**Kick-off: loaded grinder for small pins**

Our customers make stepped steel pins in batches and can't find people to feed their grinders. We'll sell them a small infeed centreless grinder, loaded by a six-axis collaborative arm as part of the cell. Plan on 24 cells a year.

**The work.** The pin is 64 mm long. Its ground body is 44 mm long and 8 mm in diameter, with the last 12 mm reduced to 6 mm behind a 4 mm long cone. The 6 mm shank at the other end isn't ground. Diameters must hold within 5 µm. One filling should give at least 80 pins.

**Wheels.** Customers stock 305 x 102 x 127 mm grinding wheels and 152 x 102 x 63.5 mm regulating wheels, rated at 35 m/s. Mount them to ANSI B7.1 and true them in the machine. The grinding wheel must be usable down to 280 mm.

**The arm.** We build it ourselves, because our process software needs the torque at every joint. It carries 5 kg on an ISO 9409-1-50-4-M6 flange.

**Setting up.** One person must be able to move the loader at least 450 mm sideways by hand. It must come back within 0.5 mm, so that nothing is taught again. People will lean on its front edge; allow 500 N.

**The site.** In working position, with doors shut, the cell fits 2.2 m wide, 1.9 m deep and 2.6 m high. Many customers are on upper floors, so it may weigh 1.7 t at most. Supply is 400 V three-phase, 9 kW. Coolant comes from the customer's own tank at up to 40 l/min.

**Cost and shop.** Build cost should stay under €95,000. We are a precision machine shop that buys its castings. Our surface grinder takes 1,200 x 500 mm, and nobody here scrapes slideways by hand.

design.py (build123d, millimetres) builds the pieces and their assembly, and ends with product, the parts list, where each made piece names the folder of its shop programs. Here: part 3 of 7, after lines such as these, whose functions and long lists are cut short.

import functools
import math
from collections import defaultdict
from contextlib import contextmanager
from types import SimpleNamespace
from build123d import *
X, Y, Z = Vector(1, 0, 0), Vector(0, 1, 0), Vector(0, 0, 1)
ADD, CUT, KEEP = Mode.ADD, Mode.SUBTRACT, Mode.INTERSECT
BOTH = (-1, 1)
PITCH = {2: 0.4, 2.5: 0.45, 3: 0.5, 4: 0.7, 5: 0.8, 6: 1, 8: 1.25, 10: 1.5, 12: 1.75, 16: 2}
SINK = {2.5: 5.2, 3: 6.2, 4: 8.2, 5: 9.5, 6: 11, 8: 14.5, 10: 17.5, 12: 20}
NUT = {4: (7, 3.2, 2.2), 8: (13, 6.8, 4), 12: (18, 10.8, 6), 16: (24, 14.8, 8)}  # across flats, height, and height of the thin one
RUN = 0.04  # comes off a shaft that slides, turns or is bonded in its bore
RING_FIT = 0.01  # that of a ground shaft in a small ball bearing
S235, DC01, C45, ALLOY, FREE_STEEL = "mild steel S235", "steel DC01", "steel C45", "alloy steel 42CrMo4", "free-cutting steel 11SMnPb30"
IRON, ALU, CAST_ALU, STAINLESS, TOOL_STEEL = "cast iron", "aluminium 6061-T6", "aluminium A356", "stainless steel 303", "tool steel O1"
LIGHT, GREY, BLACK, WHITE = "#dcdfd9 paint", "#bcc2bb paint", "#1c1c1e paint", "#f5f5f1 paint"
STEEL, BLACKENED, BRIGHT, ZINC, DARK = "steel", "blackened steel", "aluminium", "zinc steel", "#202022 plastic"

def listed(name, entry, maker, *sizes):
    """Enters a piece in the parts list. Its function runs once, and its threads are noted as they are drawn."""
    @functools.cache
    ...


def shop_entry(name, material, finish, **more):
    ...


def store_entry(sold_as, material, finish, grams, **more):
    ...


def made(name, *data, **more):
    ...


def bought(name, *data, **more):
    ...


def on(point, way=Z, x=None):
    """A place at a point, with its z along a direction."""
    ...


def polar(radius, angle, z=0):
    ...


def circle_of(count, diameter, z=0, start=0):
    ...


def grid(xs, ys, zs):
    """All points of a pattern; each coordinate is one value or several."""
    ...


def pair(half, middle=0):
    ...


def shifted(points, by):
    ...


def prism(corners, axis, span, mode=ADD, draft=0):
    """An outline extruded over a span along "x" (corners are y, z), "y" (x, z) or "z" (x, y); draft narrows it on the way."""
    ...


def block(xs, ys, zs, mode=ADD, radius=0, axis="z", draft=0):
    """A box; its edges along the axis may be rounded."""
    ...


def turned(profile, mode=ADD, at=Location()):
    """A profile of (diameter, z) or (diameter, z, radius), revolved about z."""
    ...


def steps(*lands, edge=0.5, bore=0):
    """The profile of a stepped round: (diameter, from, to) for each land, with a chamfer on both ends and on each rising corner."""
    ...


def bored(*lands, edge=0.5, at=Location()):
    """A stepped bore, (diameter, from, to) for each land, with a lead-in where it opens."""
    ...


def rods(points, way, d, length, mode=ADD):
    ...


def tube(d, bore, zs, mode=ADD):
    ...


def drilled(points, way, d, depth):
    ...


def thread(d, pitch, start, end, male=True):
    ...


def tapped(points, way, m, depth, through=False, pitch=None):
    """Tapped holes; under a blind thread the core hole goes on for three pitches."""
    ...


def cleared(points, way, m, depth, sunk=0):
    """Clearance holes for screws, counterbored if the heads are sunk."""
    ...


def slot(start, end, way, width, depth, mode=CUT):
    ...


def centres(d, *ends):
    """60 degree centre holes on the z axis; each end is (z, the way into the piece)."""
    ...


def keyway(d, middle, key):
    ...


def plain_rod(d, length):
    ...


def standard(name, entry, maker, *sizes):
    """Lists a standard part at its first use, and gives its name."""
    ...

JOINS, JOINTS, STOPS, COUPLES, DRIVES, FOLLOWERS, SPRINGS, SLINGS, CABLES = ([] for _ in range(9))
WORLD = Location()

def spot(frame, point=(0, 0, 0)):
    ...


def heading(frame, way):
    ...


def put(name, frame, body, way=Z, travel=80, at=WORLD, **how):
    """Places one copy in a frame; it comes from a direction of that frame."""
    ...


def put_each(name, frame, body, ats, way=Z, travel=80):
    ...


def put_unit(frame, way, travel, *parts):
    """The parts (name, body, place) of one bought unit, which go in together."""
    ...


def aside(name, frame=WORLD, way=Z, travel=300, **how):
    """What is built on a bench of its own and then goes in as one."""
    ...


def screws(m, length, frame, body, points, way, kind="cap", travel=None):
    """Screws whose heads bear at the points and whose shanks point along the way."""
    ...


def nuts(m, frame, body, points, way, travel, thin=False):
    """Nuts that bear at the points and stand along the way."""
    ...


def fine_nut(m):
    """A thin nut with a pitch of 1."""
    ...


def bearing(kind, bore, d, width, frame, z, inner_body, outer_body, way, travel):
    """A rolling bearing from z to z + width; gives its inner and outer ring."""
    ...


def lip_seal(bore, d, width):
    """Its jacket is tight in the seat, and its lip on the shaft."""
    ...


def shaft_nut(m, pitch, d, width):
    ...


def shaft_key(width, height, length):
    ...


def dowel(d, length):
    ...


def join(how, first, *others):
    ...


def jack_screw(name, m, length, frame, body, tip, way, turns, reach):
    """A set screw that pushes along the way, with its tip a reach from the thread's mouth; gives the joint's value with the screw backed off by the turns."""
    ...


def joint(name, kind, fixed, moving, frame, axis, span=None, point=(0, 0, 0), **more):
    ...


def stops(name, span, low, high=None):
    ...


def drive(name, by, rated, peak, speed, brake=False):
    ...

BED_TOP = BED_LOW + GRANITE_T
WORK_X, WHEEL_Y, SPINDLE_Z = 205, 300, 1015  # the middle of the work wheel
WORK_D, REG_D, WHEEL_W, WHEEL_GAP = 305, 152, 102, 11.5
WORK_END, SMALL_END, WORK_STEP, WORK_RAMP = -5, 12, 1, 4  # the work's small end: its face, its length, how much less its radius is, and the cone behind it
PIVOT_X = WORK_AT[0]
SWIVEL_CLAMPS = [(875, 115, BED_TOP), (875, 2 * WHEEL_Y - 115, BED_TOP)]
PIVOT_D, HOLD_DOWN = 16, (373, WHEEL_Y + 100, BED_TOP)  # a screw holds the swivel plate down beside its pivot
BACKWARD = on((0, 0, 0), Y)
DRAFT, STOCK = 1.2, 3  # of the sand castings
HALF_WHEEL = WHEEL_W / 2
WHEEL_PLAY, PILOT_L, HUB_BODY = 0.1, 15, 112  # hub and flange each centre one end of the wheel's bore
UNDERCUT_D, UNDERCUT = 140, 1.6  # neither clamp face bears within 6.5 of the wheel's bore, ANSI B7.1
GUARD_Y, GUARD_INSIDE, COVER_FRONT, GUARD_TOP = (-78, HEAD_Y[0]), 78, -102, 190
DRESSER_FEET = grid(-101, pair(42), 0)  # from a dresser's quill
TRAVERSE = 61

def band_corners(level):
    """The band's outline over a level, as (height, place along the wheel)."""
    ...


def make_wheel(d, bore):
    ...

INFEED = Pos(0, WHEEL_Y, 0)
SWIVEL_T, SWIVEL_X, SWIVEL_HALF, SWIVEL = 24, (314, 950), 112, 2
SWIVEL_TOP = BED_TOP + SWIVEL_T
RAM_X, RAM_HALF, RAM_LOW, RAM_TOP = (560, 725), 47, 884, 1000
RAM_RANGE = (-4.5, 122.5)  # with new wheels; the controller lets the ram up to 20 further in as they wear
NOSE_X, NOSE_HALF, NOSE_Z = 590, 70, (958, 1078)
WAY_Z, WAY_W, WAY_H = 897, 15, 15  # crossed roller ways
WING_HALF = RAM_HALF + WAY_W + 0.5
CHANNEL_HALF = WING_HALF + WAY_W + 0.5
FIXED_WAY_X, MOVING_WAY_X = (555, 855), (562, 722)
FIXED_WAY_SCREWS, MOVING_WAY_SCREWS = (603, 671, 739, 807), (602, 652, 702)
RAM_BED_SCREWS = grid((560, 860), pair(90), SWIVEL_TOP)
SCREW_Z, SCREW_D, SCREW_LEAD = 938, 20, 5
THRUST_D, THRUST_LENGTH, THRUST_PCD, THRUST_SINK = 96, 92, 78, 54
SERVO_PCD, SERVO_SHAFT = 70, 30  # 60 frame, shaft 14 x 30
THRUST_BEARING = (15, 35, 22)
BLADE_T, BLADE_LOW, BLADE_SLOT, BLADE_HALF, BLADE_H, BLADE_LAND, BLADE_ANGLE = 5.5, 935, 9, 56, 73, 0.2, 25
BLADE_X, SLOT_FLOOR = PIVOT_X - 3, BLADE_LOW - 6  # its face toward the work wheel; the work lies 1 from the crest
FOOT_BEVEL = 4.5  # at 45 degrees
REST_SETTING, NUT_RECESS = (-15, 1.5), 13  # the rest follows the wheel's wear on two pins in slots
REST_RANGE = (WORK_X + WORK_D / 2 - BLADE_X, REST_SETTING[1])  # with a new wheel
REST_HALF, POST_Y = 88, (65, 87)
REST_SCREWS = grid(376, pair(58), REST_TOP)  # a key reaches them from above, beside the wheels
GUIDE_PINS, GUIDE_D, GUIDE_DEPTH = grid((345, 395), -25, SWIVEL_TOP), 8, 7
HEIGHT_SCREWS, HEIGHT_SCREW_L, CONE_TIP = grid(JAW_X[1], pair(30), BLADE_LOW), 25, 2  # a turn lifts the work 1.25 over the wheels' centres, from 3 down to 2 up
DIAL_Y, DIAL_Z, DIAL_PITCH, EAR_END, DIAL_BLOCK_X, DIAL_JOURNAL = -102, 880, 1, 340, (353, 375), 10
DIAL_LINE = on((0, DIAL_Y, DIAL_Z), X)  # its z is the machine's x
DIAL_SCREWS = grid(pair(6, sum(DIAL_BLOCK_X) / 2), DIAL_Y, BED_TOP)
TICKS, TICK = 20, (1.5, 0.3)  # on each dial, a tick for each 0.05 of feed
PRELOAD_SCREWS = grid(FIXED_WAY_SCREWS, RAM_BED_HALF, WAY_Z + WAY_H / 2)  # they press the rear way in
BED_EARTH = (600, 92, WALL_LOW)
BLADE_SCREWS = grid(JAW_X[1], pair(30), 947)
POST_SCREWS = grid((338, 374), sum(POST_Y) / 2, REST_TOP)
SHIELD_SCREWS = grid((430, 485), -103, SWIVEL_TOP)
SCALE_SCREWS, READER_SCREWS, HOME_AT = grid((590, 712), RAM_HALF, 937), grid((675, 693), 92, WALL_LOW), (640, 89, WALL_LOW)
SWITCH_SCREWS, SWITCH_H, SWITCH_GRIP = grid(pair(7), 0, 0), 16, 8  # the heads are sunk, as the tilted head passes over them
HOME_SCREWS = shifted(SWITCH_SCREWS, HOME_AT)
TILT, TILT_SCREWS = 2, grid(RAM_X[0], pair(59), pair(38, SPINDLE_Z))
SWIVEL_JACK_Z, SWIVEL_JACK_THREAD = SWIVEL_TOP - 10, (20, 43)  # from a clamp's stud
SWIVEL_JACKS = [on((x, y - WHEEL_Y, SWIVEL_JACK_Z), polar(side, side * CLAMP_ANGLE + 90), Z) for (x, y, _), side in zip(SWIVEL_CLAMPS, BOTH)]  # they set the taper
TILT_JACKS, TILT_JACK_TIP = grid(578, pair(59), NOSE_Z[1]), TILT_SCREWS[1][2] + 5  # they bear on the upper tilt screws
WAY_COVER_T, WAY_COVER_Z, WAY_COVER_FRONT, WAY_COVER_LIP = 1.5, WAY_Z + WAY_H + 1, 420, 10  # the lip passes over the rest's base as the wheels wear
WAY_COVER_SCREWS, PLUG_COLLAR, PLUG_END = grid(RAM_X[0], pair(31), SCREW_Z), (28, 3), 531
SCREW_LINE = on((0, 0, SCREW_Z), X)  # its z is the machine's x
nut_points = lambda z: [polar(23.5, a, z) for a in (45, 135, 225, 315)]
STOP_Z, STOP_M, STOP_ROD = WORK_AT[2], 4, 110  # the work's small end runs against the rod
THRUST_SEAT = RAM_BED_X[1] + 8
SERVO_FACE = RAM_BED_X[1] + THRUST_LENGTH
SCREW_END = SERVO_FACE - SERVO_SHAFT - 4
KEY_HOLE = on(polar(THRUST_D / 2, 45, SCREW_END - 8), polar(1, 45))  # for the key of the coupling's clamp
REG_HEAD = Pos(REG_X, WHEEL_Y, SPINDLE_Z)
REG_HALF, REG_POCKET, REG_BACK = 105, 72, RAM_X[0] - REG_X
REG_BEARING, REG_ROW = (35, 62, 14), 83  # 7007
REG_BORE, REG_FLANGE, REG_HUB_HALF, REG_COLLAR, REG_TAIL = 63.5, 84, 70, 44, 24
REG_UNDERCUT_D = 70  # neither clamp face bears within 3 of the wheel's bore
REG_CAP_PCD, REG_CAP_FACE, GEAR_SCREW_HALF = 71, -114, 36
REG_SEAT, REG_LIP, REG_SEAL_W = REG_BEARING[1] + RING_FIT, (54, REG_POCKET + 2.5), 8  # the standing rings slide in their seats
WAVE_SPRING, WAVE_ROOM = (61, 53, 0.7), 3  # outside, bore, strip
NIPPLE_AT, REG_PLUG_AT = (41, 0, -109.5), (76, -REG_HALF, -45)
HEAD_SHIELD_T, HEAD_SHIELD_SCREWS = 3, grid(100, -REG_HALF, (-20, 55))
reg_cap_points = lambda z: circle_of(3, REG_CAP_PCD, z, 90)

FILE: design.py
@made("Head shield", S235, BLACK)
def make_head_shield():
    """Keeps the spray from the joint on which the head tilts."""
    with BuildPart() as shield:
        edge = REG_BACK + 10
        prism([(87, -42, 3), (edge, -42, 3), (edge, 77, 3), (70, 77, 3), (70, 33, 3), (87, 33, 3)], "y", (-REG_HALF - HEAD_SHIELD_T, -REG_HALF))
        cleared(HEAD_SHIELD_SCREWS, -Y, 5, HEAD_SHIELD_T)
    return shield.part


REG_KEY, TAIL_KEY, TAIL_KEY_Z = (10, 8, 50), (8, 7, 25), 120


@made("Regulating spindle", ALLOY, STEEL)
def make_regulating_spindle():
    with BuildPart() as spindle:
        d, end = REG_BEARING[0], REG_ROW + REG_BEARING[2]
        turned([(0, -110), (27, -110), (30, -108.5), (30, -end), (27.6, -end), (27.6, 4 - end), (d - 1, 4 - end), (d, 4.5 - end), (d, REG_HUB_HALF), (REG_COLLAR - 1, REG_HUB_HALF), (REG_COLLAR, REG_HUB_HALF + 0.5),
                (REG_COLLAR, REG_ROW - 0.5), (REG_COLLAR - 1, REG_ROW), (d + RING_FIT, REG_ROW), (d + RING_FIT, end + 1), (d - 1, end + 1.5), (REG_TAIL, end + 1.5), (REG_TAIL, 136), (REG_TAIL - 2, 137), (0, 137)])
        centres(6, (-110, 1), (137, -1))
        keyway(d, 0, REG_KEY)
        keyway(REG_TAIL, TAIL_KEY_Z, TAIL_KEY)
        thread(30, 1.5, (0, 0, -110), (0, 0, -end))
    return spindle.part


@made("Regulating hub", C45, STEEL)
def make_regulating_hub():
    with BuildPart() as hub:
        turned(steps((52, -REG_HUB_HALF, -66), (60, -66, -52), (57.6, -52, -48), (REG_BORE - 0.1, -48, HALF_WHEEL), (REG_FLANGE, HALF_WHEEL, 62), (52, 62, REG_HUB_HALF)))
        bored((REG_BEARING[0] + WHEEL_PLAY, -REG_HUB_HALF, REG_HUB_HALF))
        block((0, REG_BEARING[0] / 2 + 3.3), pair(REG_KEY[0] / 2), pair(REG_HUB_HALF), CUT)  # DIN 6885
        tube(REG_UNDERCUT_D, REG_BORE - 0.1, (HALF_WHEEL, HALF_WHEEL + UNDERCUT), CUT)
        thread(60, 1.5, (0, 0, -66), (0, 0, -52))
    return hub.part


@made("Regulating flange", C45, STEEL)
def make_regulating_flange():
    with BuildPart() as nut:
        turned(steps((REG_FLANGE, -65, -HALF_WHEEL), bore=60))
        drilled(circle_of(2, 72, -65), Z, 5.2, 6)  # for a pin spanner
        tube(REG_UNDERCUT_D, 0, (-HALF_WHEEL - UNDERCUT, -HALF_WHEEL), CUT)
        thread(60, 1.5, (0, 0, -65), (0, 0, -HALF_WHEEL - UNDERCUT), male=False)
    return nut.part


@made("Regulating spacer", C45, STEEL)
def make_regulating_spacer():
    with BuildPart() as spacer:
        turned(steps((REG_COLLAR, -REG_ROW, -REG_HUB_HALF), bore=REG_BEARING[0] + 0.1))
    return spacer.part


listed("Regulating wheel", store_entry("rubber-bonded regulating wheel 152 x 102 x 63.5, face profiled to order", "bonded abrasive", "#7d6a52 paint", 3600), make_wheel, REG_D, REG_BORE)


@made("Regulating cap", ALU, BRIGHT)
def make_regulating_cap():
    with BuildPart() as cap:
        seat = -REG_ROW - REG_BEARING[2] - WAVE_ROOM
        turned(steps((58, -119, REG_CAP_FACE), (82, REG_CAP_FACE, -REG_HALF), (REG_BEARING[1] - RUN, -REG_HALF, seat), edge=1))
        bored((48, -113, seat), edge=0)
        cleared(reg_cap_points(REG_CAP_FACE), Z, 4, -REG_HALF - REG_CAP_FACE, 4.2)
        tapped([NIPPLE_AT], -X, 6, 7)
        drilled([NIPPLE_AT], -X, 5, 18)
    return cap.part


@bought("Wave spring", "bearing preload wave spring 61 x 53, 400 N at 3", "spring steel", STEEL, 4, flexible=True)
def make_wave_spring():
    """Three waves, 0.3 higher than their room."""
    outer, bore, strip = WAVE_SPRING
    rise = WAVE_ROOM + 0.3 - strip
    with BuildPart() as spring:
        rims = [Edge.make_spline([Vector(polar(d / 2, a, rise * math.sin(math.radians(1.5 * a)) ** 2)) for a in range(0, 360, 10)], periodic=True) for d in (bore, outer)]
        extrude(Face.make_surface_from_curves(*rims), strip, dir=Z)
    return spring.part


@bought("Grease nipple", "grease nipple DIN 71412 A M6", "steel", ZINC, 2)
def make_grease_nipple():
    with BuildPart() as nipple:
        turned([(0, -5.5), (6, -5.5), (6, 3), (4.8, 3), (4.8, 5), (6.5, 6.2), (6.5, 7), (4, 8.5), (0, 8.5)])
        with BuildSketch():
            RegularPolygon(3.5, 6, major_radius=False)
        extrude(amount=3)
        thread(6, PITCH[6], (0, 0, -5.5), (0, 0, 0))
    return nipple.part


@bought("Screw plug", "screw plug DIN 908 M14 x 1.5", "brass", "brass", 19)
def make_screw_plug():
    with BuildPart() as plug:
        turned(steps((14, -12, 0), (19, 0, 3)))
        with BuildSketch(Plane.XY.offset(3)):
            RegularPolygon(3, 6, major_radius=False)
        extrude(amount=-7, mode=CUT)
        thread(14, 1.5, (0, 0, -12), (0, 0, 0))
    return plug.part


REG_DRIVE = "servo gear motor 1 kW, 8 to 1, hollow output 24, with encoder"


@bought("Regulating drive", REG_DRIVE, "aluminium and steel", DARK, 6200)
def make_regulating_drive():
    with BuildPart() as case:
        block(pair(45), pair(45), (REG_HALF, REG_HALF + 12), radius=8)
        turned(steps((REG_BEARING[1] - RUN, REG_ROW + REG_BEARING[2], REG_HALF), (84, REG_HALF, 195), (78, 195, 205), (86, 205, 320), (70, 320, 345), edge=1))
        bored((54, REG_ROW + REG_BEARING[2], 101), (38.6, 101, 142), edge=0)
        cleared(grid(pair(GEAR_SCREW_HALF), pair(GEAR_SCREW_HALF), REG_HALF), Z, 6, 12)
    return case.part


@bought("Regulating drive output", REG_DRIVE, "steel", STEEL, 200)
def make_regulating_drive_output():
    with BuildPart() as sleeve:
        turned(steps((38, 101.5, 141.5), bore=REG_TAIL))
        block((0, REG_TAIL / 2 + 3.3), pair(TAIL_KEY[0] / 2), (101.5, 141.5), CUT)
    return sleeve.part


def put_regulating_head():
    line = REG_HEAD * BACKWARD
    housing = put("Regulating housing", REG_HEAD, "head")
    row = lambda side: bearing("angular contact bearing 7007", *REG_BEARING, line, side * (REG_ROW + 7) - 7, "regulating spindle", "head", Z * side, 60)
    for side in BOTH:
        join("press", housing, put(lip_seal(REG_COLLAR, REG_BEARING[1], REG_SEAL_W), line, "head", Z * side, 40, Pos(0, 0, side * (REG_LIP[1] + REG_SEAL_W / 2) - REG_SEAL_W / 2)))
    with aside("regulating wheel", REG_HEAD, -X, 160):
        put("Regulating hub", line, "regulating spindle")
        put("Regulating wheel", line, "regulating spindle", -Z, 125)
        put("Regulating flange", line, "regulating spindle", -Z, 25)
    with aside("regulating spindle", line, Z, 230):  # for a wheel change it is drawn out by hand, with its rear bearing; the seals stay
        spindle = put("Regulating spindle", line, "regulating spindle")
        put(shaft_key(*REG_KEY), line, "regulating spindle", X, 12, on((REG_BEARING[0] / 2 - 5, 0, 0), X, Z))
        join("press", spindle, row(1)[0])
    put("Regulating spacer", line, "regulating spindle", -Z, 45)
    row(-1)
    put(shaft_nut(30, 1.5, 45, 11), line, "regulating spindle", -Z, 20, on((0, 0, -REG_ROW - REG_BEARING[2]), -Z))
    put("Wave spring", line, "head", -Z, 20, Pos(0, 0, -REG_ROW - REG_BEARING[2] - WAVE_ROOM))
    put("Regulating cap", line, "head", -Z, 20)
    screws(4, 12, line, "head", reg_cap_points(REG_CAP_FACE + 4.2), Z)
    put("Grease nipple", line, "head", X, 8, on(NIPPLE_AT, X))
    put("Screw plug", REG_HEAD, "head", -Y, 15, on(REG_PLUG_AT, -Y))
    put("Head shield", REG_HEAD, "head", -Y, 10)
    screws(5, 10, REG_HEAD, "head", shifted(HEAD_SHIELD_SCREWS, (0, -HEAD_SHIELD_T, 0)), Y, "button")
    put(shaft_key(*TAIL_KEY), line, "regulating spindle", X, 12, on((REG_TAIL / 2 - 4, 0, TAIL_KEY_Z), X, Z))
    motor = put_unit(line, Z, 50, ("Regulating drive", "head", WORLD), ("Regulating drive output", "regulating spindle", WORLD))
    screws(6, 22, line, "head", grid(pair(GEAR_SCREW_HALF), pair(GEAR_SCREW_HALF), REG_HALF + 12), -Z)
    joint("regulating spindle", "hinge", "head", "regulating spindle", line, Z)
    drive("regulating spindle", motor, 24, 72, 1800)  # 3.2 N m x 8, up to 300 rpm
    return housing

def put_work_rest(plate):
    line = INFEED * DIAL_LINE
    with aside("work rest", INFEED, None, path=[[0, 0, GUIDE_DEPTH + 1], [-110, 0, 0]]):
        rest = put("Work rest", INFEED, "rest")
        pins = put_each(dowel(GUIDE_D, 20), INFEED, "rest", [Pos(x, y, z - GUIDE_DEPTH) for x, y, z in GUIDE_PINS], -Z, 16)
        cone = BLADE_X + BLADE_T - FOOT_BEVEL + CONE_TIP / 2
        put_each("Height screw", INFEED, "rest", [on((cone, y, z), X) for _, y, z in HEIGHT_SCREWS], X, 30)  # a key reaches them from the ram's side, as it does the clamp screws
        with aside("blade", INFEED, Z, 30):
            blade = put("Blade", INFEED, "rest", at=Pos(BLADE_X, 0, BLADE_LOW))
            tip = put("Blade tip", INFEED, "rest", Z, 5, Pos(BLADE_X, 0, BLADE_LOW + BLADE_H))
            step_tip = put("Step tip", INFEED, "rest", Z, 5, Pos(BLADE_X + WORK_STEP, 0, BLADE_LOW + BLADE_H))
        screws(6, 20, INFEED, "rest", [(BLADE_X + BLADE_T + 20, y, z) for _, y, z in BLADE_SCREWS], -X, "set")
        put("End stop post", INFEED, "rest", Z, 20)
        screws(6, 25, INFEED, "rest", shifted(POST_SCREWS, (0, 0, 14)), -Z)
        rod = standard("End stop rod", {"bought": f"ROD M{STOP_M}x{STOP_ROD}"}, plain_rod, STOP_M, STOP_ROD)
        put(rod, INFEED, "rest", Y, STOP_ROD, on((PIVOT_X, WORK_END + STOP_ROD, STOP_Z), Y))
        nuts(STOP_M, INFEED, "rest", [(PIVOT_X, POST_Y[1], STOP_Z)], Y, 22)
        put("Guide post", INFEED, "rest", Z, 20, Pos(0, -2 * POST_SCREWS[0][1], 0))
        screws(6, 25, INFEED, "rest", [(x, -y, z + 14) for x, y, z in POST_SCREWS], -Z)
    nuts(8, INFEED, "rest", [(x, y, BED_TOP + NUT_RECESS) for x, y, _ in REST_SCREWS], -Z, 15)
    clamps = screws(8, 50, INFEED, "rest", shifted(REST_SCREWS, (0, 0, -9)), -Z, travel=65)
    with aside("rest dial", INFEED, None, path=[[30, 0, 0], [0, -40, 0]]):
        put("Dial block", INFEED, "swivel")
        screw = put("Rest screw", line, "rest dial", Z, 70)
        for k in (1, 2):  # locked against each other, they set the screw's end play
            put(fine_nut(8), line, "rest dial", -Z, 45, Pos(0, 0, DIAL_BLOCK_X[0] - 0.05 - k * NUT[8][2]))
    screws(5, 25, INFEED, "swivel", shifted(DIAL_SCREWS, (0, 0, 6)), Z)
    join("press", rest, *pins)
    join("solder", blade, tip, step_tip)  # silver-brazed

    joint("rest", "slide", "swivel", "rest", INFEED, X, REST_RANGE, GUIDE_PINS[0], holds_by=[clamps[0], plate])
    stops("rest", REST_RANGE, (tip, "Work wheel-1"), (pins[0], plate))
    joint("rest dial", "hinge", "swivel", "rest dial", line, Z, [-360 * v / DIAL_PITCH for v in REST_RANGE[::-1]], (0, 0, DIAL_BLOCK_X[1]))
    COUPLES.append({"follows": "rest", "drive": "rest dial", "ratio": -DIAL_PITCH / 360, "between": [rest, screw]})


def put_infeed():
    line = INFEED * SCREW_LINE
    with aside("infeed", INFEED, None, path=[[0, 0, 10.4], [800, 0, 0]]):
        plate = put("Swivel plate", INFEED, "swivel")
        bed = put("Ram bed", INFEED, "swivel", Z, 20)
        screws(10, 30, INFEED, "swivel", shifted(RAM_BED_SCREWS, (0, 0, 11 - SWIVEL_T)), Z)
        with aside("ram", INFEED, -X, 480):
            ram = put("Ram", INFEED, "ram")
            nut, screw = put_unit(line, Z, 60, ("Infeed nut", "ram", WORLD), ("Infeed screw", "infeed screw", WORLD))
            screws(6, 20, line, "ram", nut_points(RAM_X[1] + 10), -Z)
        for side in BOTH:
            turn = Rot(0, 0, 90 - 90 * side)
            place = lambda x: Pos(x, side * (WING_HALF + 0.25), WAY_Z) * turn
            put_unit(INFEED, -X, 380, ("Fixed way", "swivel", place(sum(FIXED_WAY_X) / 2)), ("Moving way", "ram", place(MOVING_WAY_SCREWS[1])))
        screws(8, 25, INFEED, "swivel", [(x, CHANNEL_HALF + 25, z) for x, _, z in PRELOAD_SCREWS], -Y, "set", 32)
        screws(5, 20, INFEED, "swivel", grid(FIXED_WAY_SCREWS, pair(CHANNEL_HALF - 6), WAY_Z + WAY_H - 5.2), -Z, travel=35)
        screws(5, 20, INFEED, "ram", grid(MOVING_WAY_SCREWS, pair(RAM_HALF + 6.5), WAY_Z + WAY_H - 5.2), -Z, travel=35)
        put("Ram plug", line, "ram", -Z, 60)
        put("Way cover", INFEED, "ram", -X, 310)
        screws(4, 8, INFEED, "ram", shifted(WAY_COVER_SCREWS, (-WAY_COVER_T, 0, 0)), X, "button")
        bellows = put("Ram bellows", INFEED, "ram", Z, 100)
        put_unit(INFEED, Y, 70, ("Glass scale", "ram", WORLD), ("Read head", "swivel", WORLD))
        screws(4, 20, INFEED, "ram", shifted(SCALE_SCREWS, (0, 9.5, 0)), -Y)
        put("Proximity switch", INFEED, "swivel", Z, 20, Pos(*HOME_AT))
        screws(4, 22, INFEED, "swivel", shifted(READER_SCREWS, (0, 0, 16)), -Z)
        screws(4, 14, INFEED, "swivel", shifted(HOME_SCREWS, (0, 0, SWITCH_GRIP)), -Z)
        put("Earth screw", INFEED, "swivel", Z, 10, Pos(*BED_EARTH))

        thrust = put("Thrust housing", line, "swivel", Z, 70)
        screws(6, 50, line, "swivel", circle_of(4, THRUST_PCD, SERVO_FACE - THRUST_SINK), -Z)
        bearing("paired ball screw support bearing", *THRUST_BEARING, line, THRUST_SEAT, "infeed screw", "swivel", Z, 90)
        end = THRUST_SEAT + THRUST_BEARING[2]
        put("Thrust ring", line, "swivel", Z, 70, Pos(0, 0, end))
        screws(3, 10, line, "swivel", circle_of(3, 42.5, end + 5), -Z)
        put(shaft_nut(15, 1, 25, 10), line, "infeed screw", Z, 70, Pos(0, 0, end))
        with aside("infeed servo", line, Z, 55):
            servo = put_unit(line * Pos(0, 0, SERVO_FACE), Z, 30, ("Infeed servo", "swivel", WORLD), ("Infeed servo shaft", "infeed screw", WORLD))
            coupling = put("Bellows coupling", line, "infeed screw", -Z, 20, Pos(0, 0, SCREW_END - 14))
        screws(5, 16, line, "swivel", circle_of(4, SERVO_PCD, SERVO_FACE + 8, 45), -Z)
        join("clamp", coupling, screw, servo[1])
        join("press", thrust, put("Hole plug", line * KEY_HOLE, "swivel", Z, 12))

        join("press", ram, put(dowel(PIVOT_D, 36), INFEED, "ram", -X, 25, on((RAM_X[0] + 18, 0, SPINDLE_Z), -X)))
        with aside("regulating head", INFEED, -X, 40):
            housing = put_regulating_head()
        tilt = screws(10, 45, INFEED, "head", shifted(TILT_SCREWS, (NOSE_X - RAM_X[0], 0, 0)), -X)
        untilted = {}
        for side, (x, y, _) in zip(("front", "rear"), TILT_JACKS):
            untilted |= jack_screw(f"{side} tilt jack", 6, 20, INFEED, "ram", (x, y, TILT_JACK_TIP), -Z, 4, NOSE_Z[1] - TILT_JACK_TIP)
        put_work_rest(plate)
        put("Way shield", INFEED, "swivel", -Y, 200)
        screws(5, 10, INFEED, "swivel", shifted(SHIELD_SCREWS, (0, 0, 1.5)), -Z, "button")
    clamps = put_each("Swivel clamp", WORLD, "frame", [Pos(x, y, SWIVEL_TOP) for x, y, _ in SWIVEL_CLAMPS], Z, 55)
    screws(10, 45, WORLD, "frame", shifted([HOLD_DOWN], (0, 0, SWIVEL_T)), -Z)
    freed = {"rest dial": -360}
    for side, jack in zip(("front", "rear"), SWIVEL_JACKS):  # opposed, on the clamps' studs: a quarter turn is 0.03 of taper on the work
        freed |= jack_screw(f"{side} swivel jack", 10, 50, INFEED * jack, "swivel", (0, 0, 6), -Z, 13, SWIVEL_JACK_THREAD[1] - 6)

    joint("bed swivel", "hinge", "frame", "swivel", INFEED, Z, pair(SWIVEL), (PIVOT_X, 0, BED_TOP), after=freed, holds_by=[clamps[0], plate])
    stops("bed swivel", pair(SWIVEL), (clamps[0], plate))
    joint("infeed", "slide", "swivel", "ram", INFEED, X, RAM_RANGE, (RAM_X[0], 0, WAY_Z))
    joint("infeed screw", "hinge", "swivel", "infeed screw", line, Z, point=(0, 0, THRUST_SEAT))
    COUPLES.append({"follows": "infeed screw", "drive": "infeed", "ratio": -360 / SCREW_LEAD, "between": [screw, nut], "unit": True})
    drive("infeed", servo, 1400, 4300, 100)  # 1.3 N m on a lead of 5
    joint("head tilt", "hinge", "ram", "head", INFEED, X, pair(TILT), (RAM_X[0], 0, SPINDLE_Z), after=untilted, holds_by=[tilt[0], ram])
    stops("head tilt", pair(TILT), (tilt[0], ram))
    join("glue", bellows, ram, bed)  # self-adhesive hook-and-loop tape, which parts for cleaning
    SLINGS.append([bellows, "ram", "swivel"])


# ================================================================ Dressers
# Measured from the quill's axis, on the face that the dresser stands on, with the bracket on the left.
# The regulating wheel's dresser is of the other hand (side = -1): it has its own quill housing, and the other pieces turned round.

BRACKET_X, BRACKET_HALF, RIB_HALF, BRACKET_TOP, BRACKET_FOOT = (-122, -66, -42), 116, 105, 183, 20
DOVETAIL_H, DOVETAIL_ANGLE, DOVETAIL_Z, DOVETAIL_ROOT = 12, 60, 82, 86  # its height, flank angle, middle and width at the root
SLIDE_FACE, WAY_FILM, SLIDE_BACK = BRACKET_X[2] + DOVETAIL_H, 0.02, BRACKET_X[2] + 1  # the slide runs on the dovetail's face and flanks, on a film of oil
GIB_W, GIB_T, GIB_START, GIB_ROOM, GIB_SPOT = 10, 5, 3.4, 0.5, 5.2  # on the upper flank
FLANK = Pos(BRACKET_X[2], 0, DOVETAIL_Z + DOVETAIL_ROOT / 2) * Rot(0, DOVETAIL_ANGLE - 90, 0)  # its x runs up the upper flank from the root
GIB_AT, GIB_TIPS = FLANK * Pos(GIB_START, 0, WAY_FILM), grid(-36.5, (-33, 0, 33), 132)  # the screws' tips lie in flat spots, and so carry the gib along
MIDDLE, QUILL_BOX_X, QUILL_BOX_HALF = 85, 48, 45
QUILL_BOX_Z = (9, 160)
QUILL_D, BAR_D, BAR_Z, QUILL_Z, QUILL_LIP = 30, 18, (-20, 190), (75, 197, 215), 203
FEED_RANGE, FEED_PITCH, DOG_Z, LIFT = (-34, 6), 1, 110, 6
TRAVERSE_X, TRAVERSE_LEAD, NUT_FACE, MOUNT_Y, SCREW_TIP = 34, 2, 195, (290, 300), 110
NUT_BLOCK, NUT_BLOCK_GRIP = (28, 100), 66  # its section, and the metal under its screws' heads
SLEEVE_FRONT, SLEEVE_WALL, SLEEVE_GAP, SLEEVE_FOOT = 128, 3, 0.3, 4  # the screw's cover, in which the nut block's end stays over the whole traverse
STYLUS_X, TEMPLATE_TOP, STUD_Y, QUILL_SPRING = -55, 192, 32, (18.5, 2, 25, 37)  # spring: outer, wire, fitted, free
STUD_D, OIL_PORT, KNOB_RING = 12, (-22, QUILL_BOX_HALF, MIDDLE), (10, 2)
OIL_GROOVE = (*grid(SLIDE_FACE + WAY_FILM, 0, pair(32, DOVETAIL_Z)), 4, 1)  # oil mist leaves it through the ways, and keeps the grit out
JET_X, JET_MOUTH, JET_ANGLE, JET_SEAT_D = -22, -30, 60, 13  # each diamond's nozzle stands where the rim comes from, on both dressers to the left
WATER_PORT, PORT_THREAD, PORT_DEPTH, OIL_HOLE = (JET_X, QUILL_BOX_HALF, 19), 7, QUILL_BOX_HALF + 2, 2.5
CHIP_HALF, CHIP_Y, CHIP_T, CHIP_SINK, SKIRT_H = 40, (-150, 145), 8, 5, 20
NUT_SEAT, FEED_NUT_L, SLACK_NUT_L, NUT_SPRING, FEED_TIP = 13, 10, 8, (12.4, 1.2, 12, 17), 124
SLACK_NUT_Z = BAR_Z[1] - FEED_NUT_L - NUT_SPRING[2] - SLACK_NUT_L
NUT_KEY, NUT_GROOVE = (BAR_D / 2, 0, SLACK_NUT_Z + SLACK_NUT_L / 2), (*grid(NUT_SEAT / 2, 0, (-1, SLACK_NUT_L + 1)), 3.2, 1.3)
SIDE_PLUNGERS = grid(0, QUILL_BOX_HALF, (45, 135))  # they hold bar and quill against one side of their bores
FULL_TRAVERSE, STOP_HEAD = TRAVERSE + 1, 7
END_STOPS = grid(SLIDE_FACE, pair(QUILL_BOX_HALF + FULL_TRAVERSE + STOP_HEAD / 2), 55)  # their heads catch the slide 1 past its working travel
HOME_SWITCH = (BRACKET_X[1], QUILL_BOX_HALF, 148)  # it sees the slide on one half of the traverse
NUT_BLOCK_SCREWS = grid(TRAVERSE_X, QUILL_BOX_HALF, pair(38, MIDDLE))
TRAVERSE_NUT_SCREWS = grid(TRAVERSE_X, NUT_FACE, pair(10.5, MIDDLE))
PILLARS = grid(STYLUS_X, BRACKET_HALF, (14, 95))
STEPPER_SCREWS = grid(pair(23.57, TRAVERSE_X), MOUNT_Y[1], pair(23.57, MIDDLE))  # NEMA 23
SLEEVE_SCREWS = grid(pair(9), MOUNT_Y[0], pair(59))  # from the traverse screw's axis
TEMPLATE_SCREWS = grid(STYLUS_X, pair(78), BRACKET_TOP)
handed = lambda points, side: [(x * side, *rest) for x, *rest in points]


def flank_z(x, side, play=0):
    """The height of the dovetail's upper or lower flank, or of a face that lies off it by some play."""
    angle = math.radians(DOVETAIL_ANGLE)
    return DOVETAIL_Z + side * (DOVETAIL_ROOT / 2 + (x - BRACKET_X[2]) / math.tan(angle) + play / math.sin(angle))


def bracket_casting():
    with BuildPart() as bracket:
        toe, web, face = BRACKET_X
        back, height = face + STOCK, (-STOCK - 1, BRACKET_TOP + STOCK + 1)
        block((back, toe), pair(RIB_HALF + 1), height, radius=3, axis="x", draft=DRAFT)
        prism([(toe - 5, 48), (-86, 146, 20), (-82, 200), (toe - 5, 200)], "y", pair(120), CUT)
        for side in BOTH:
            block((toe - 1, web), sorted((9 * side, 89 * side)), (BRACKET_FOOT, 220), CUT, 10, "x", 2)
        block((back, web), pair(BRACKET_HALF + STOCK + 1), height, radius=3, axis="x", draft=DRAFT)
        block((back, SLIDE_FACE + STOCK), pair(BRACKET_HALF + STOCK + 1), [flank_z(SLIDE_FACE, side, STOCK) for side in BOTH], radius=3, axis="x", draft=DRAFT)
    return bracket.part


@made("Dresser bracket", IRON, LIGHT)
def make_dresser_bracket():
    with BuildPart() as bracket:
        add(bracket_casting())
        toe, web, face = BRACKET_X
        flank = lambda side: [(face, flank_z(face, side)), *[(x, flank_z(SLIDE_FACE - 1, side)) for x in (SLIDE_FACE - 1, SLIDE_FACE)]]
        prism([(toe, 0), (face, 0), *flank(-1), *flank(1)[::-1], (face, BRACKET_TOP), (toe, BRACKET_TOP)], "y", pair(BRACKET_HALF), KEEP)
        cleared(DRESSER_FEET, Z, 8, BRACKET_FOOT)
        drilled(shifted(DRESSER_FEET, (0, 0, BRACKET_FOOT - 1)), Z, SINK[8], 5)
        tapped(END_STOPS, -X, 4, 9)
        tapped(TEMPLATE_SCREWS, -Z, 4, 9)
        tapped([HOME_SWITCH], X, 8, face - web, True, 1)
        for side in BOTH:
            tapped([(x, y * side, z) for x, y, z in PILLARS], -Y * side, 8, 16)
    return bracket.part


SWITCH_FACE, SWITCH_TAIL = SLIDE_BACK - 1, SLIDE_BACK - 41


@bought("Home switch", "inductive proximity switch M8 x 1, 40 long, 24 V", "brass", "nickel", 12)
def make_home_switch():
    with BuildPart() as switch:
        turned(steps((8, SWITCH_TAIL, SWITCH_FACE)))
        thread(8, 1, (0, 0, SWITCH_FACE), (0, 0, SWITCH_TAIL))
    return switch.part


@bought("Side plunger", "spring plunger M10 x 22, pin 4, stroke 3, 30 N, with thread lock", "steel", BLACKENED, 9)
def make_side_plunger():
    """From its pin's tip, half pressed in."""
    with BuildPart() as plunger:
        turned(steps((4, 0, 1.5), (10, 1.5, 23.5)))
        with BuildSketch(Plane.XY.offset(23.5)):
            RegularPolygon(1.5, 6, major_radius=False)
        extrude(amount=-4, mode=CUT)
        thread(10, PITCH[10], (0, 0, 1.5), (0, 0, 23.5))
    return plunger.part


def groove_corners(side):
    """The slide's dovetail groove, with room for the gib over the upper flank."""
    floor, plays = SLIDE_FACE + WAY_FILM, {-1: WAY_FILM, 1: GIB_T + GIB_ROOM}
    return handed([(x, flank_z(x, up, plays[up])) for x, up in ((SLIDE_BACK, -1), (floor, -1), (floor, 1), (SLIDE_BACK, 1))], side)


def make_quill_housing(side, nose):
    """The slide. Oil mist goes from one port to the quill's fit and the ways, and coolant from the other to the diamond's nozzle."""
    with BuildPart() as housing:
        half, (low, high) = QUILL_BOX_HALF, QUILL_BOX_Z
        prism(handed([(SLIDE_BACK, -half), *nose, (QUILL_BOX_X, half), (SLIDE_BACK, half)], side), "z", QUILL_BOX_Z)
        prism(groove_corners(side), "y", pair(half), CUT)
        bored((QUILL_D, *QUILL_BOX_Z))
        tapped(handed([(x, y, high) for x, y, _ in GIB_TIPS], side), -Z, 5, high - GIB_TIPS[0][2], True)
        tapped(SIDE_PLUNGERS, -Y, 10, half - 13, True)
        tapped(handed(NUT_BLOCK_SCREWS, side), -Y, 8, 16)
        for z, way in zip(QUILL_BOX_Z, (Z, -Z)):
            tapped(grid(0, pair(STUD_Y), z), way, 8, 15)
        ports = [*handed([OIL_PORT], side), WATER_PORT]
        tapped(ports, -Y, 6, PORT_THREAD, True)
        drilled(ports, -Y, 5, PORT_DEPTH)
        slot(*handed(OIL_GROOVE[:2], side), X * side, *OIL_GROOVE[2:])
        drilled([(SLIDE_FACE * side, 0, MIDDLE)], X * side, OIL_HOLE, -SLIDE_FACE)
        tapped([(JET_X, 0, low)], Z, 8, 8, True, 1)
        drilled([(JET_X, 0, low)], Z, 7, WATER_PORT[2] - low + 3)
    return housing.part


listed("Quill housing", shop_entry("Quill housing", IRON, LIGHT), make_quill_housing, 1, [(14, -QUILL_BOX_HALF, 14), (QUILL_BOX_X, 38, 12)])
listed("Regulating quill housing", shop_entry("Regulating quill housing", IRON, LIGHT), make_quill_housing, -1, [(QUILL_BOX_X, -QUILL_BOX_HALF, 36)])
GIB_SPOTS = [spot(GIB_AT.inverse(), tip) for tip in GIB_TIPS]


@made("Gib", "phosphor bronze", "bronze")
def make_gib():
    """Takes up the dovetail's play and wear."""
    with BuildPart() as gib:
        block((0, GIB_W), pair(QUILL_BOX_HALF), (0, GIB_T))
        drilled(GIB_SPOTS, heading(GIB_AT.inverse(), Z), GIB_SPOT, GIB_T)
    return gib.part


@made("Nut block", ALU, "#26272b anodised")
def make_nut_block():
    """It is long enough to take in the screw's free end."""
    with BuildPart() as holder:
        length, mouth = NUT_FACE - QUILL_BOX_HALF, (TRAVERSE_X, NUT_FACE, MIDDLE)
        block(pair(NUT_BLOCK[0] / 2, TRAVERSE_X), (QUILL_BOX_HALF, NUT_FACE), pair(NUT_BLOCK[1] / 2, MIDDLE))
        drilled([mouth], -Y, 14, length)
        cleared(shifted(NUT_BLOCK_SCREWS, (0, length, 0)), -Y, 8, length, length - NUT_BLOCK_GRIP)
        tapped(TRAVERSE_NUT_SCREWS, -Y, 3, 8)
    return holder.part


@made("Screw cover", "PA12", "#7d7d74 plastic")
def make_screw_cover():
    """One of two like halves, about the traverse screw's axis. They lap along both seams, and close round the nut block."""
    with BuildPart() as cover:
        x, z = (size / 2 + SLEEVE_GAP for size in NUT_BLOCK)
        wall, lap, end, foot = SLEEVE_WALL, 2, MOUNT_Y[0], SLEEVE_SCREWS[1][2] + 6
        layer, rebate = (wall - SLEEVE_GAP) / 2, -lap - SLEEVE_GAP
        block((-23, -SLEEVE_GAP / 2), (end - SLEEVE_FOOT, end), pair(foot), radius=2, axis="y")
        block((-x - wall, 0), (end - SLEEVE_FOOT, end), pair(z + wall), CUT)
        upper = [(rebate, z), (rebate, z + wall - layer), (lap, z + wall - layer), (lap, z + wall), (-x - wall, z + wall)]
        lower = [(-x - wall, -z - wall), (rebate, -z - wall), (rebate, -z - layer), (lap, -z - layer), (lap, -z)]
        prism([(-x, z), *upper, *lower, (-x, -z)], "y", (SLEEVE_FRONT, end))
        cleared(SLEEVE_SCREWS[:2], -Y, 4, SLEEVE_FOOT)
    return cover.part


def chip_holes(height):
    drilled([(0, 0, 0)], Z, BAR_D + 1, height)
    drilled([(JET_X, 0, 0)], Z, JET_SEAT_D, height)


@made("Chip plate", S235, BLACK)
def make_chip_plate():
    """Shuts the opening over the wheel wherever the slide stands."""
    with BuildPart() as plate:
        block(pair(CHIP_HALF), CHIP_Y, (0, CHIP_T), radius=18)
        chip_holes(CHIP_T)
        cleared(grid(0, pair(STUD_Y), 0), Z, 8, CHIP_T, CHIP_SINK)
    return plate.part


@made("Dresser skirt", ALU, "#161618 anodised")
def make_dresser_skirt():
    """Brings the regulating dresser's chip plate down to the walls of the housing."""
    with BuildPart() as skirt:
        block((-35, 35), pair(QUILL_BOX_HALF), (0, SKIRT_H))
        chip_holes(SKIRT_H)
        cleared(grid(0, pair(STUD_Y), 0), Z, 8, SKIRT_H)
    return skirt.part


@bought("Diamond nozzle", "screw-in coolant nozzle M8 x 1, tube 6, side jet 2.5 at 60 degrees", "brass", "nickel", 12)
def make_diamond_nozzle():
    with BuildPart() as nozzle:
        seat = QUILL_BOX_Z[0]
        turned(steps((6, JET_MOUTH, seat), (8, seat, seat + 6)))
        with BuildSketch(Plane.XY.offset(seat)):
            RegularPolygon(5, 6, major_radius=False)
        extrude(amount=-6)
        drilled([(0, 0, JET_MOUTH + 2)], Z, 3.5, 60)
        drilled([(0, 0, JET_MOUTH + 5)], heading(Rot(0, -JET_ANGLE, 0), -Z), 2.5, 6)
        thread(8, 1, (0, 0, seat + 6), (0, 0, seat))
    return nozzle.part


UNION_L = 18


@bought("Coolant union", "straight push-in fitting M6, 6 mm tube, 10 bar", "brass", "nickel", 5)
def make_coolant_union():
    with BuildPart() as union:
        turned(steps((6, -5, 0), (10, 0, UNION_L), bore=3))
        with BuildSketch():
            RegularPolygon(5.5, 6, major_radius=False)
            Circle(3, mode=CUT)
        extrude(amount=7)
        drilled([(0, 0, UNION_L)], -Z, 6, 13)
        thread(6, PITCH[6], (0, 0, -5), (0, 0, 0))
    return union.part


@made("Motor pillar", FREE_STEEL, BLACKENED)
def make_motor_pillar():
    with BuildPart() as pillar:
        length = MOUNT_Y[0] - BRACKET_HALF
        turned([(0, -13), (6.5, -13), (8, -12), (8, -2.5), (6, -2.5), (6, 0), (19, 0), (20, 0.5), (20, length - 0.5), (19, length), (0, length)])
        tapped([(0, 0, length)], -Z, 8, 18)
        drilled([(0, -10, length - 40)], Y, 5.2, 20)  # for a tommy bar
        thread(8, 1.25, (0, 0, -13), (0, 0, -2.5))
    return pillar.part


@made("Stepper plate", S235, "#8b8b80 paint")
def make_stepper_plate():
    with BuildPart() as plate:
        prism([(-68, 2, 5), (66, 2, 5), (66, 152, 5), (8, 152, 5), (-68, 108, 5)], "y", MOUNT_Y)
        tapped(shifted(SLEEVE_SCREWS, (TRAVERSE_X, 0, MIDDLE)), Y, 4, 10, True)
        drilled([(TRAVERSE_X, MOUNT_Y[0], MIDDLE)], Y, 38.5, 10)
        cleared([(x, MOUNT_Y[0], z) for x, _, z in PILLARS], Y, 8, 10)
        tapped(STEPPER_SCREWS, -Y, 4, 10, True)
    return plate.part


STEPPER = "stepper motor NEMA 23, 1.9 N m, 2.8 A, with ball screw 8 x 2 and nut"


@bought("Stepper", STEPPER, "steel and aluminium", DARK, 1000)
def make_stepper():
    """This and its screw and nut lie along z from the motor's face."""
    with BuildPart() as motor:
        block(pair(28.2), pair(28.2), (0, 76), radius=4)
        for x, y, _ in grid(*[pair(26)] * 2, 0):
            block(pair(7, x), pair(7, y), (5, 76), CUT, 3)
        rods([(0, 0, -1.6)], Z, 38.1, 1.6)
        drilled([(0, 0, -1.6)], Z, 8.4, 42)
        drilled(grid(*[pair(23.57)] * 2, 0), Z, 5.1, 5)
    return motor.part


@bought("Traverse screw", STEPPER, "steel", STEEL, 110)
def make_traverse_screw():
    with BuildPart() as screw:
        turned(steps((8, SCREW_TIP - MOUNT_Y[1], 40)))
    return screw.part


@bought("Traverse nut", STEPPER, "steel", STEEL, 25)
def make_traverse_nut():
    with BuildPart() as nut:
        face = NUT_FACE - MOUNT_Y[1]
        turned(steps((14, face - 12, face), (27, face, face + 4), edge=0.3, bore=8.2))
        cleared(grid(0, pair(10.5), face), Z, 3, 4)
    return nut.part


@made("Quill", C45, STEEL)
def make_quill():
    with BuildPart() as quill:
        low, neck, top = QUILL_Z
        turned(steps((QUILL_D - RUN, low, neck), (26 - RUN, neck, top)))
        bored((BAR_D, low, QUILL_LIP), (10, QUILL_LIP, top), edge=0)
        tapped([(-QUILL_D / 2, 0, DOG_Z)], X, 5, 8, True)
    return quill.part


NIB_D, NIB_SCREW_Z, NIB_DRAG, NIB_SEAT = 9.5, -11, 10, 9  # the nib trails the way that the rim runs; turned in its socket, it shows a new edge
NIB_AT = Pos(0, 0, NIB_SCREW_Z) * Rot(0, -NIB_DRAG, 0)
DOG_SLOT = (*grid(-BAR_D / 2, 0, [DOG_Z - z for z in FEED_RANGE]), 5.1, 2.3)


@made("Diamond bar", "hardened shaft steel", STEEL)
def make_diamond_bar():
    with BuildPart() as bar:
        rods([(0, 0, BAR_Z[0])], Z, BAR_D - RUN, BAR_Z[1] - BAR_Z[0])
        drilled([spot(NIB_AT, (0, 0, NIB_SEAT))], heading(NIB_AT, -Z), NIB_D, 22)
        drilled([(0, 0, BAR_Z[1])], -Z, 10, BAR_Z[1] - FEED_TIP + FEED_RANGE[1] + 2)
        drilled([(0, 0, BAR_Z[1])], -Z, NUT_SEAT, BAR_Z[1] - SLACK_NUT_Z + 2)
        tapped([NUT_KEY], -X, 3, 3.5, True)
        slot(*DOG_SLOT[:2], X, *DOG_SLOT[2:])  # its ends stop the feed
        tapped([(0, -BAR_D / 2, NIB_SCREW_Z)], Y, 4, 6, True)
    return bar.part


@made("Feed nut", "phosphor bronze", "bronze")
def make_feed_nut():
    with BuildPart() as nut:
        turned(steps((NUT_SEAT - RUN, BAR_Z[1] - FEED_NUT_L, BAR_Z[1]), edge=0.4))
        tapped([(0, 0, BAR_Z[1])], -Z, 8, FEED_NUT_L, True, FEED_PITCH)
    return nut.part


@made("Slack nut", "phosphor bronze", "bronze")
def make_slack_nut():
    """Floats under the feed nut. The spring between them lifts the bar with 25 N onto the flank that the dressing force loads."""
    with BuildPart() as nut:
        turned(steps((NUT_SEAT - 0.1, 0, SLACK_NUT_L), edge=0.4))
        slot(*NUT_GROOVE[:2], -X, *NUT_GROOVE[2:])
        tapped([(0, 0, SLACK_NUT_L)], -Z, 8, SLACK_NUT_L, True, FEED_PITCH)
    return nut.part


@made("Feed screw", C45, STEEL)
def make_feed_screw():
    with BuildPart() as screw:
        collar = QUILL_LIP - 4
        turned([(0, FEED_TIP), (6.5, FEED_TIP), (8, FEED_TIP + 1), (8, collar - 2), (6.4, collar - 2), (6.4, collar), (BAR_D - 1, collar), (BAR_D - 1, QUILL_LIP), (10 - RUN, QUILL_LIP), (10 - RUN, 244.5), (9, 245), (0, 245)])
        centres(2.5, (FEED_TIP, 1))
        thread(8, FEED_PITCH, (0, 0, FEED_TIP), (0, 0, collar - 2))
    return screw.part


KNOB_SCREW_Z, KNOB_TOP, TICK_RADII = 238, 262, (12, 16)


@made("Feed knob", STAINLESS, "#b9b3a4 nickel")
def make_feed_knob():
    with BuildPart() as knob:
        low = QUILL_Z[2] + 0.05
        turned([(0, low), (33, low), (35, low + 1), (35, 229), (42, 234), (42, KNOB_TOP - 2), (38, KNOB_TOP), (0, KNOB_TOP)])
        drilled([(0, 0, low)], Z, 10, 34)
        drilled([(0, 0, low)], Z, 15, 0.8 * KNOB_RING[1])  # an O-ring drags on the quill here, and takes up the screw's end play
        tapped([(21, 0, KNOB_SCREW_Z)], -X, 5, 18, True)
        for ends in zip(*[circle_of(TICKS, 2 * r, KNOB_TOP) for r in TICK_RADII]):
            slot(*ends, -Z, *TICK)
    return knob.part


@bought("Diamond", "single-point diamond dresser, shank 9.5", "steel", STEEL, 15)
def make_diamond():
    with BuildPart() as nib:
        tip = (WORK_D / 2 - GUARD_TOP + 2 - NIB_SCREW_Z) / math.cos(math.radians(NIB_DRAG))
        turned([(0, tip), (NIB_D, tip + 6), (NIB_D, NIB_SEAT), (0, NIB_SEAT)])
    return nib.part


@made("Follower arm", S235, BLACKENED)
def make_follower_arm():
    with BuildPart() as arm:
        side = [(STYLUS_X - 13, 12, 8), (-26, 12, 6), (-12, 42, 6), (12, 42, 6), (30, 14, 6)]
        prism(side + [(x, -y, r) for x, y, r in side[::-1]], "z", QUILL_Z[1:])
        drilled([(0, 0, QUILL_Z[1])], Z, 26, 18)
        drilled(grid(0, pair(STUD_Y), QUILL_Z[1]), Z, STUD_D + 0.1, 18)
        tapped([(STYLUS_X, 0, QUILL_Z[2])], -Z, 8, 18, True)
        tapped([(30, 0, 206)], -X, 10, 19, True)
    return arm.part


@made("Lift lever", FREE_STEEL, BLACKENED)
def make_lift_lever():
    """Its tip clamps the follower arm to the quill."""
    with BuildPart() as lever:
        turned([(0, 13 - RUN / 2), (7.5, 13 - RUN / 2), (10, 14.5), (10, 31), (7.7, 31), (7.7, 34), (12, 34), (12, 89), (10, 90), (0, 90)])
        thread(10, 1.5, (0, 0, 13), (0, 0, 31))
    return lever.part


@made("Stylus", C45, "#b9b3a4 nickel")
def make_stylus():
    with BuildPart() as stylus:
        turned([(0, TEMPLATE_TOP), (1.5, TEMPLATE_TOP), (6, TEMPLATE_TOP + 3), (8, TEMPLATE_TOP + 4.5), (8, 222), (6, 222), (6, 224.5), (18, 224.5), (19, 225), (19, 237), (17, 238), (0, 238)])
        thread(8, 1.25, (0, 0, TEMPLATE_TOP + 3), (0, 0, 222))
    return stylus.part


@made("Template", TOOL_STEEL, BLACKENED)
def make_template():
    """Its land lifts the diamond, and so leaves the band on each wheel that meets the work's small end."""
    with BuildPart() as template:
        land = [(y, z) for z, y in band_corners(TEMPLATE_TOP)[::-1]]
        prism([(-86, BRACKET_TOP), (86, BRACKET_TOP), (86, TEMPLATE_TOP), *land, (-86, TEMPLATE_TOP)], "x", pair(9, STYLUS_X))
        cleared(shifted(TEMPLATE_SCREWS, (0, 0, 11)), -Z, 4, 11, 7)
    return template.part


@made("Spring stud", FREE_STEEL, "nickel")
def make_spring_stud():
    with BuildPart() as stud:
        foot, seat = QUILL_BOX_Z[1], QUILL_Z[2] + QUILL_SPRING[2]
        turned([(0, foot - 13), (6.5, foot - 13), (8, foot - 12), (8, foot - 2.5), (6, foot - 2.5), (6, foot), (STUD_D, foot), (STUD_D, QUILL_Z[2] + LIFT), (14, QUILL_Z[2] + LIFT), (14, seat),
                (19, seat), (19, seat + 7), (17, seat + 8), (0, seat + 8)])
        centres(1.6, (foot - 13, 1))
        drilled([(0, -9.5, seat + 3.5)], Y, 4.2, 19)  # for a tommy bar
        thread(8, 1.25, (0, 0, foot - 13), (0, 0, foot - 2.5))
    return stud.part


ELBOW_AXIS, ELBOW_REACH = 13, 21


@bought("Oil elbow", "push-in elbow M6, 6 mm tube, swivelling, 10 bar", "brass", "nickel", 7)
def make_oil_elbow():
    with BuildPart() as elbow:
        turned(steps((6, -5, 0), (10, 0, 4), (12.8, 4, 20)))
        rods([(0, 0, ELBOW_AXIS)], X, 12, ELBOW_REACH)
        drilled([(0, 0, -5)], Z, 3, ELBOW_AXIS + 5)
        drilled([(ELBOW_REACH, 0, ELBOW_AXIS)], -X, 6, ELBOW_REACH + 2)
        thread(6, PITCH[6], (0, 0, -5), (0, 0, 0))
    return elbow.part


def make_coil_spring(outer, wire, fitted, _):
    with BuildPart() as spring:
        tube(outer, outer - 2 * wire, (0, fitted))
    return spring.part


make_quill_spring = listed("Quill spring", shop_entry("Quill spring", "spring steel", STEEL), make_coil_spring, *QUILL_SPRING)
make_nut_spring = listed("Nut spring", shop_entry("Nut spring", "spring steel", STEEL), make_coil_spring, *NUT_SPRING)
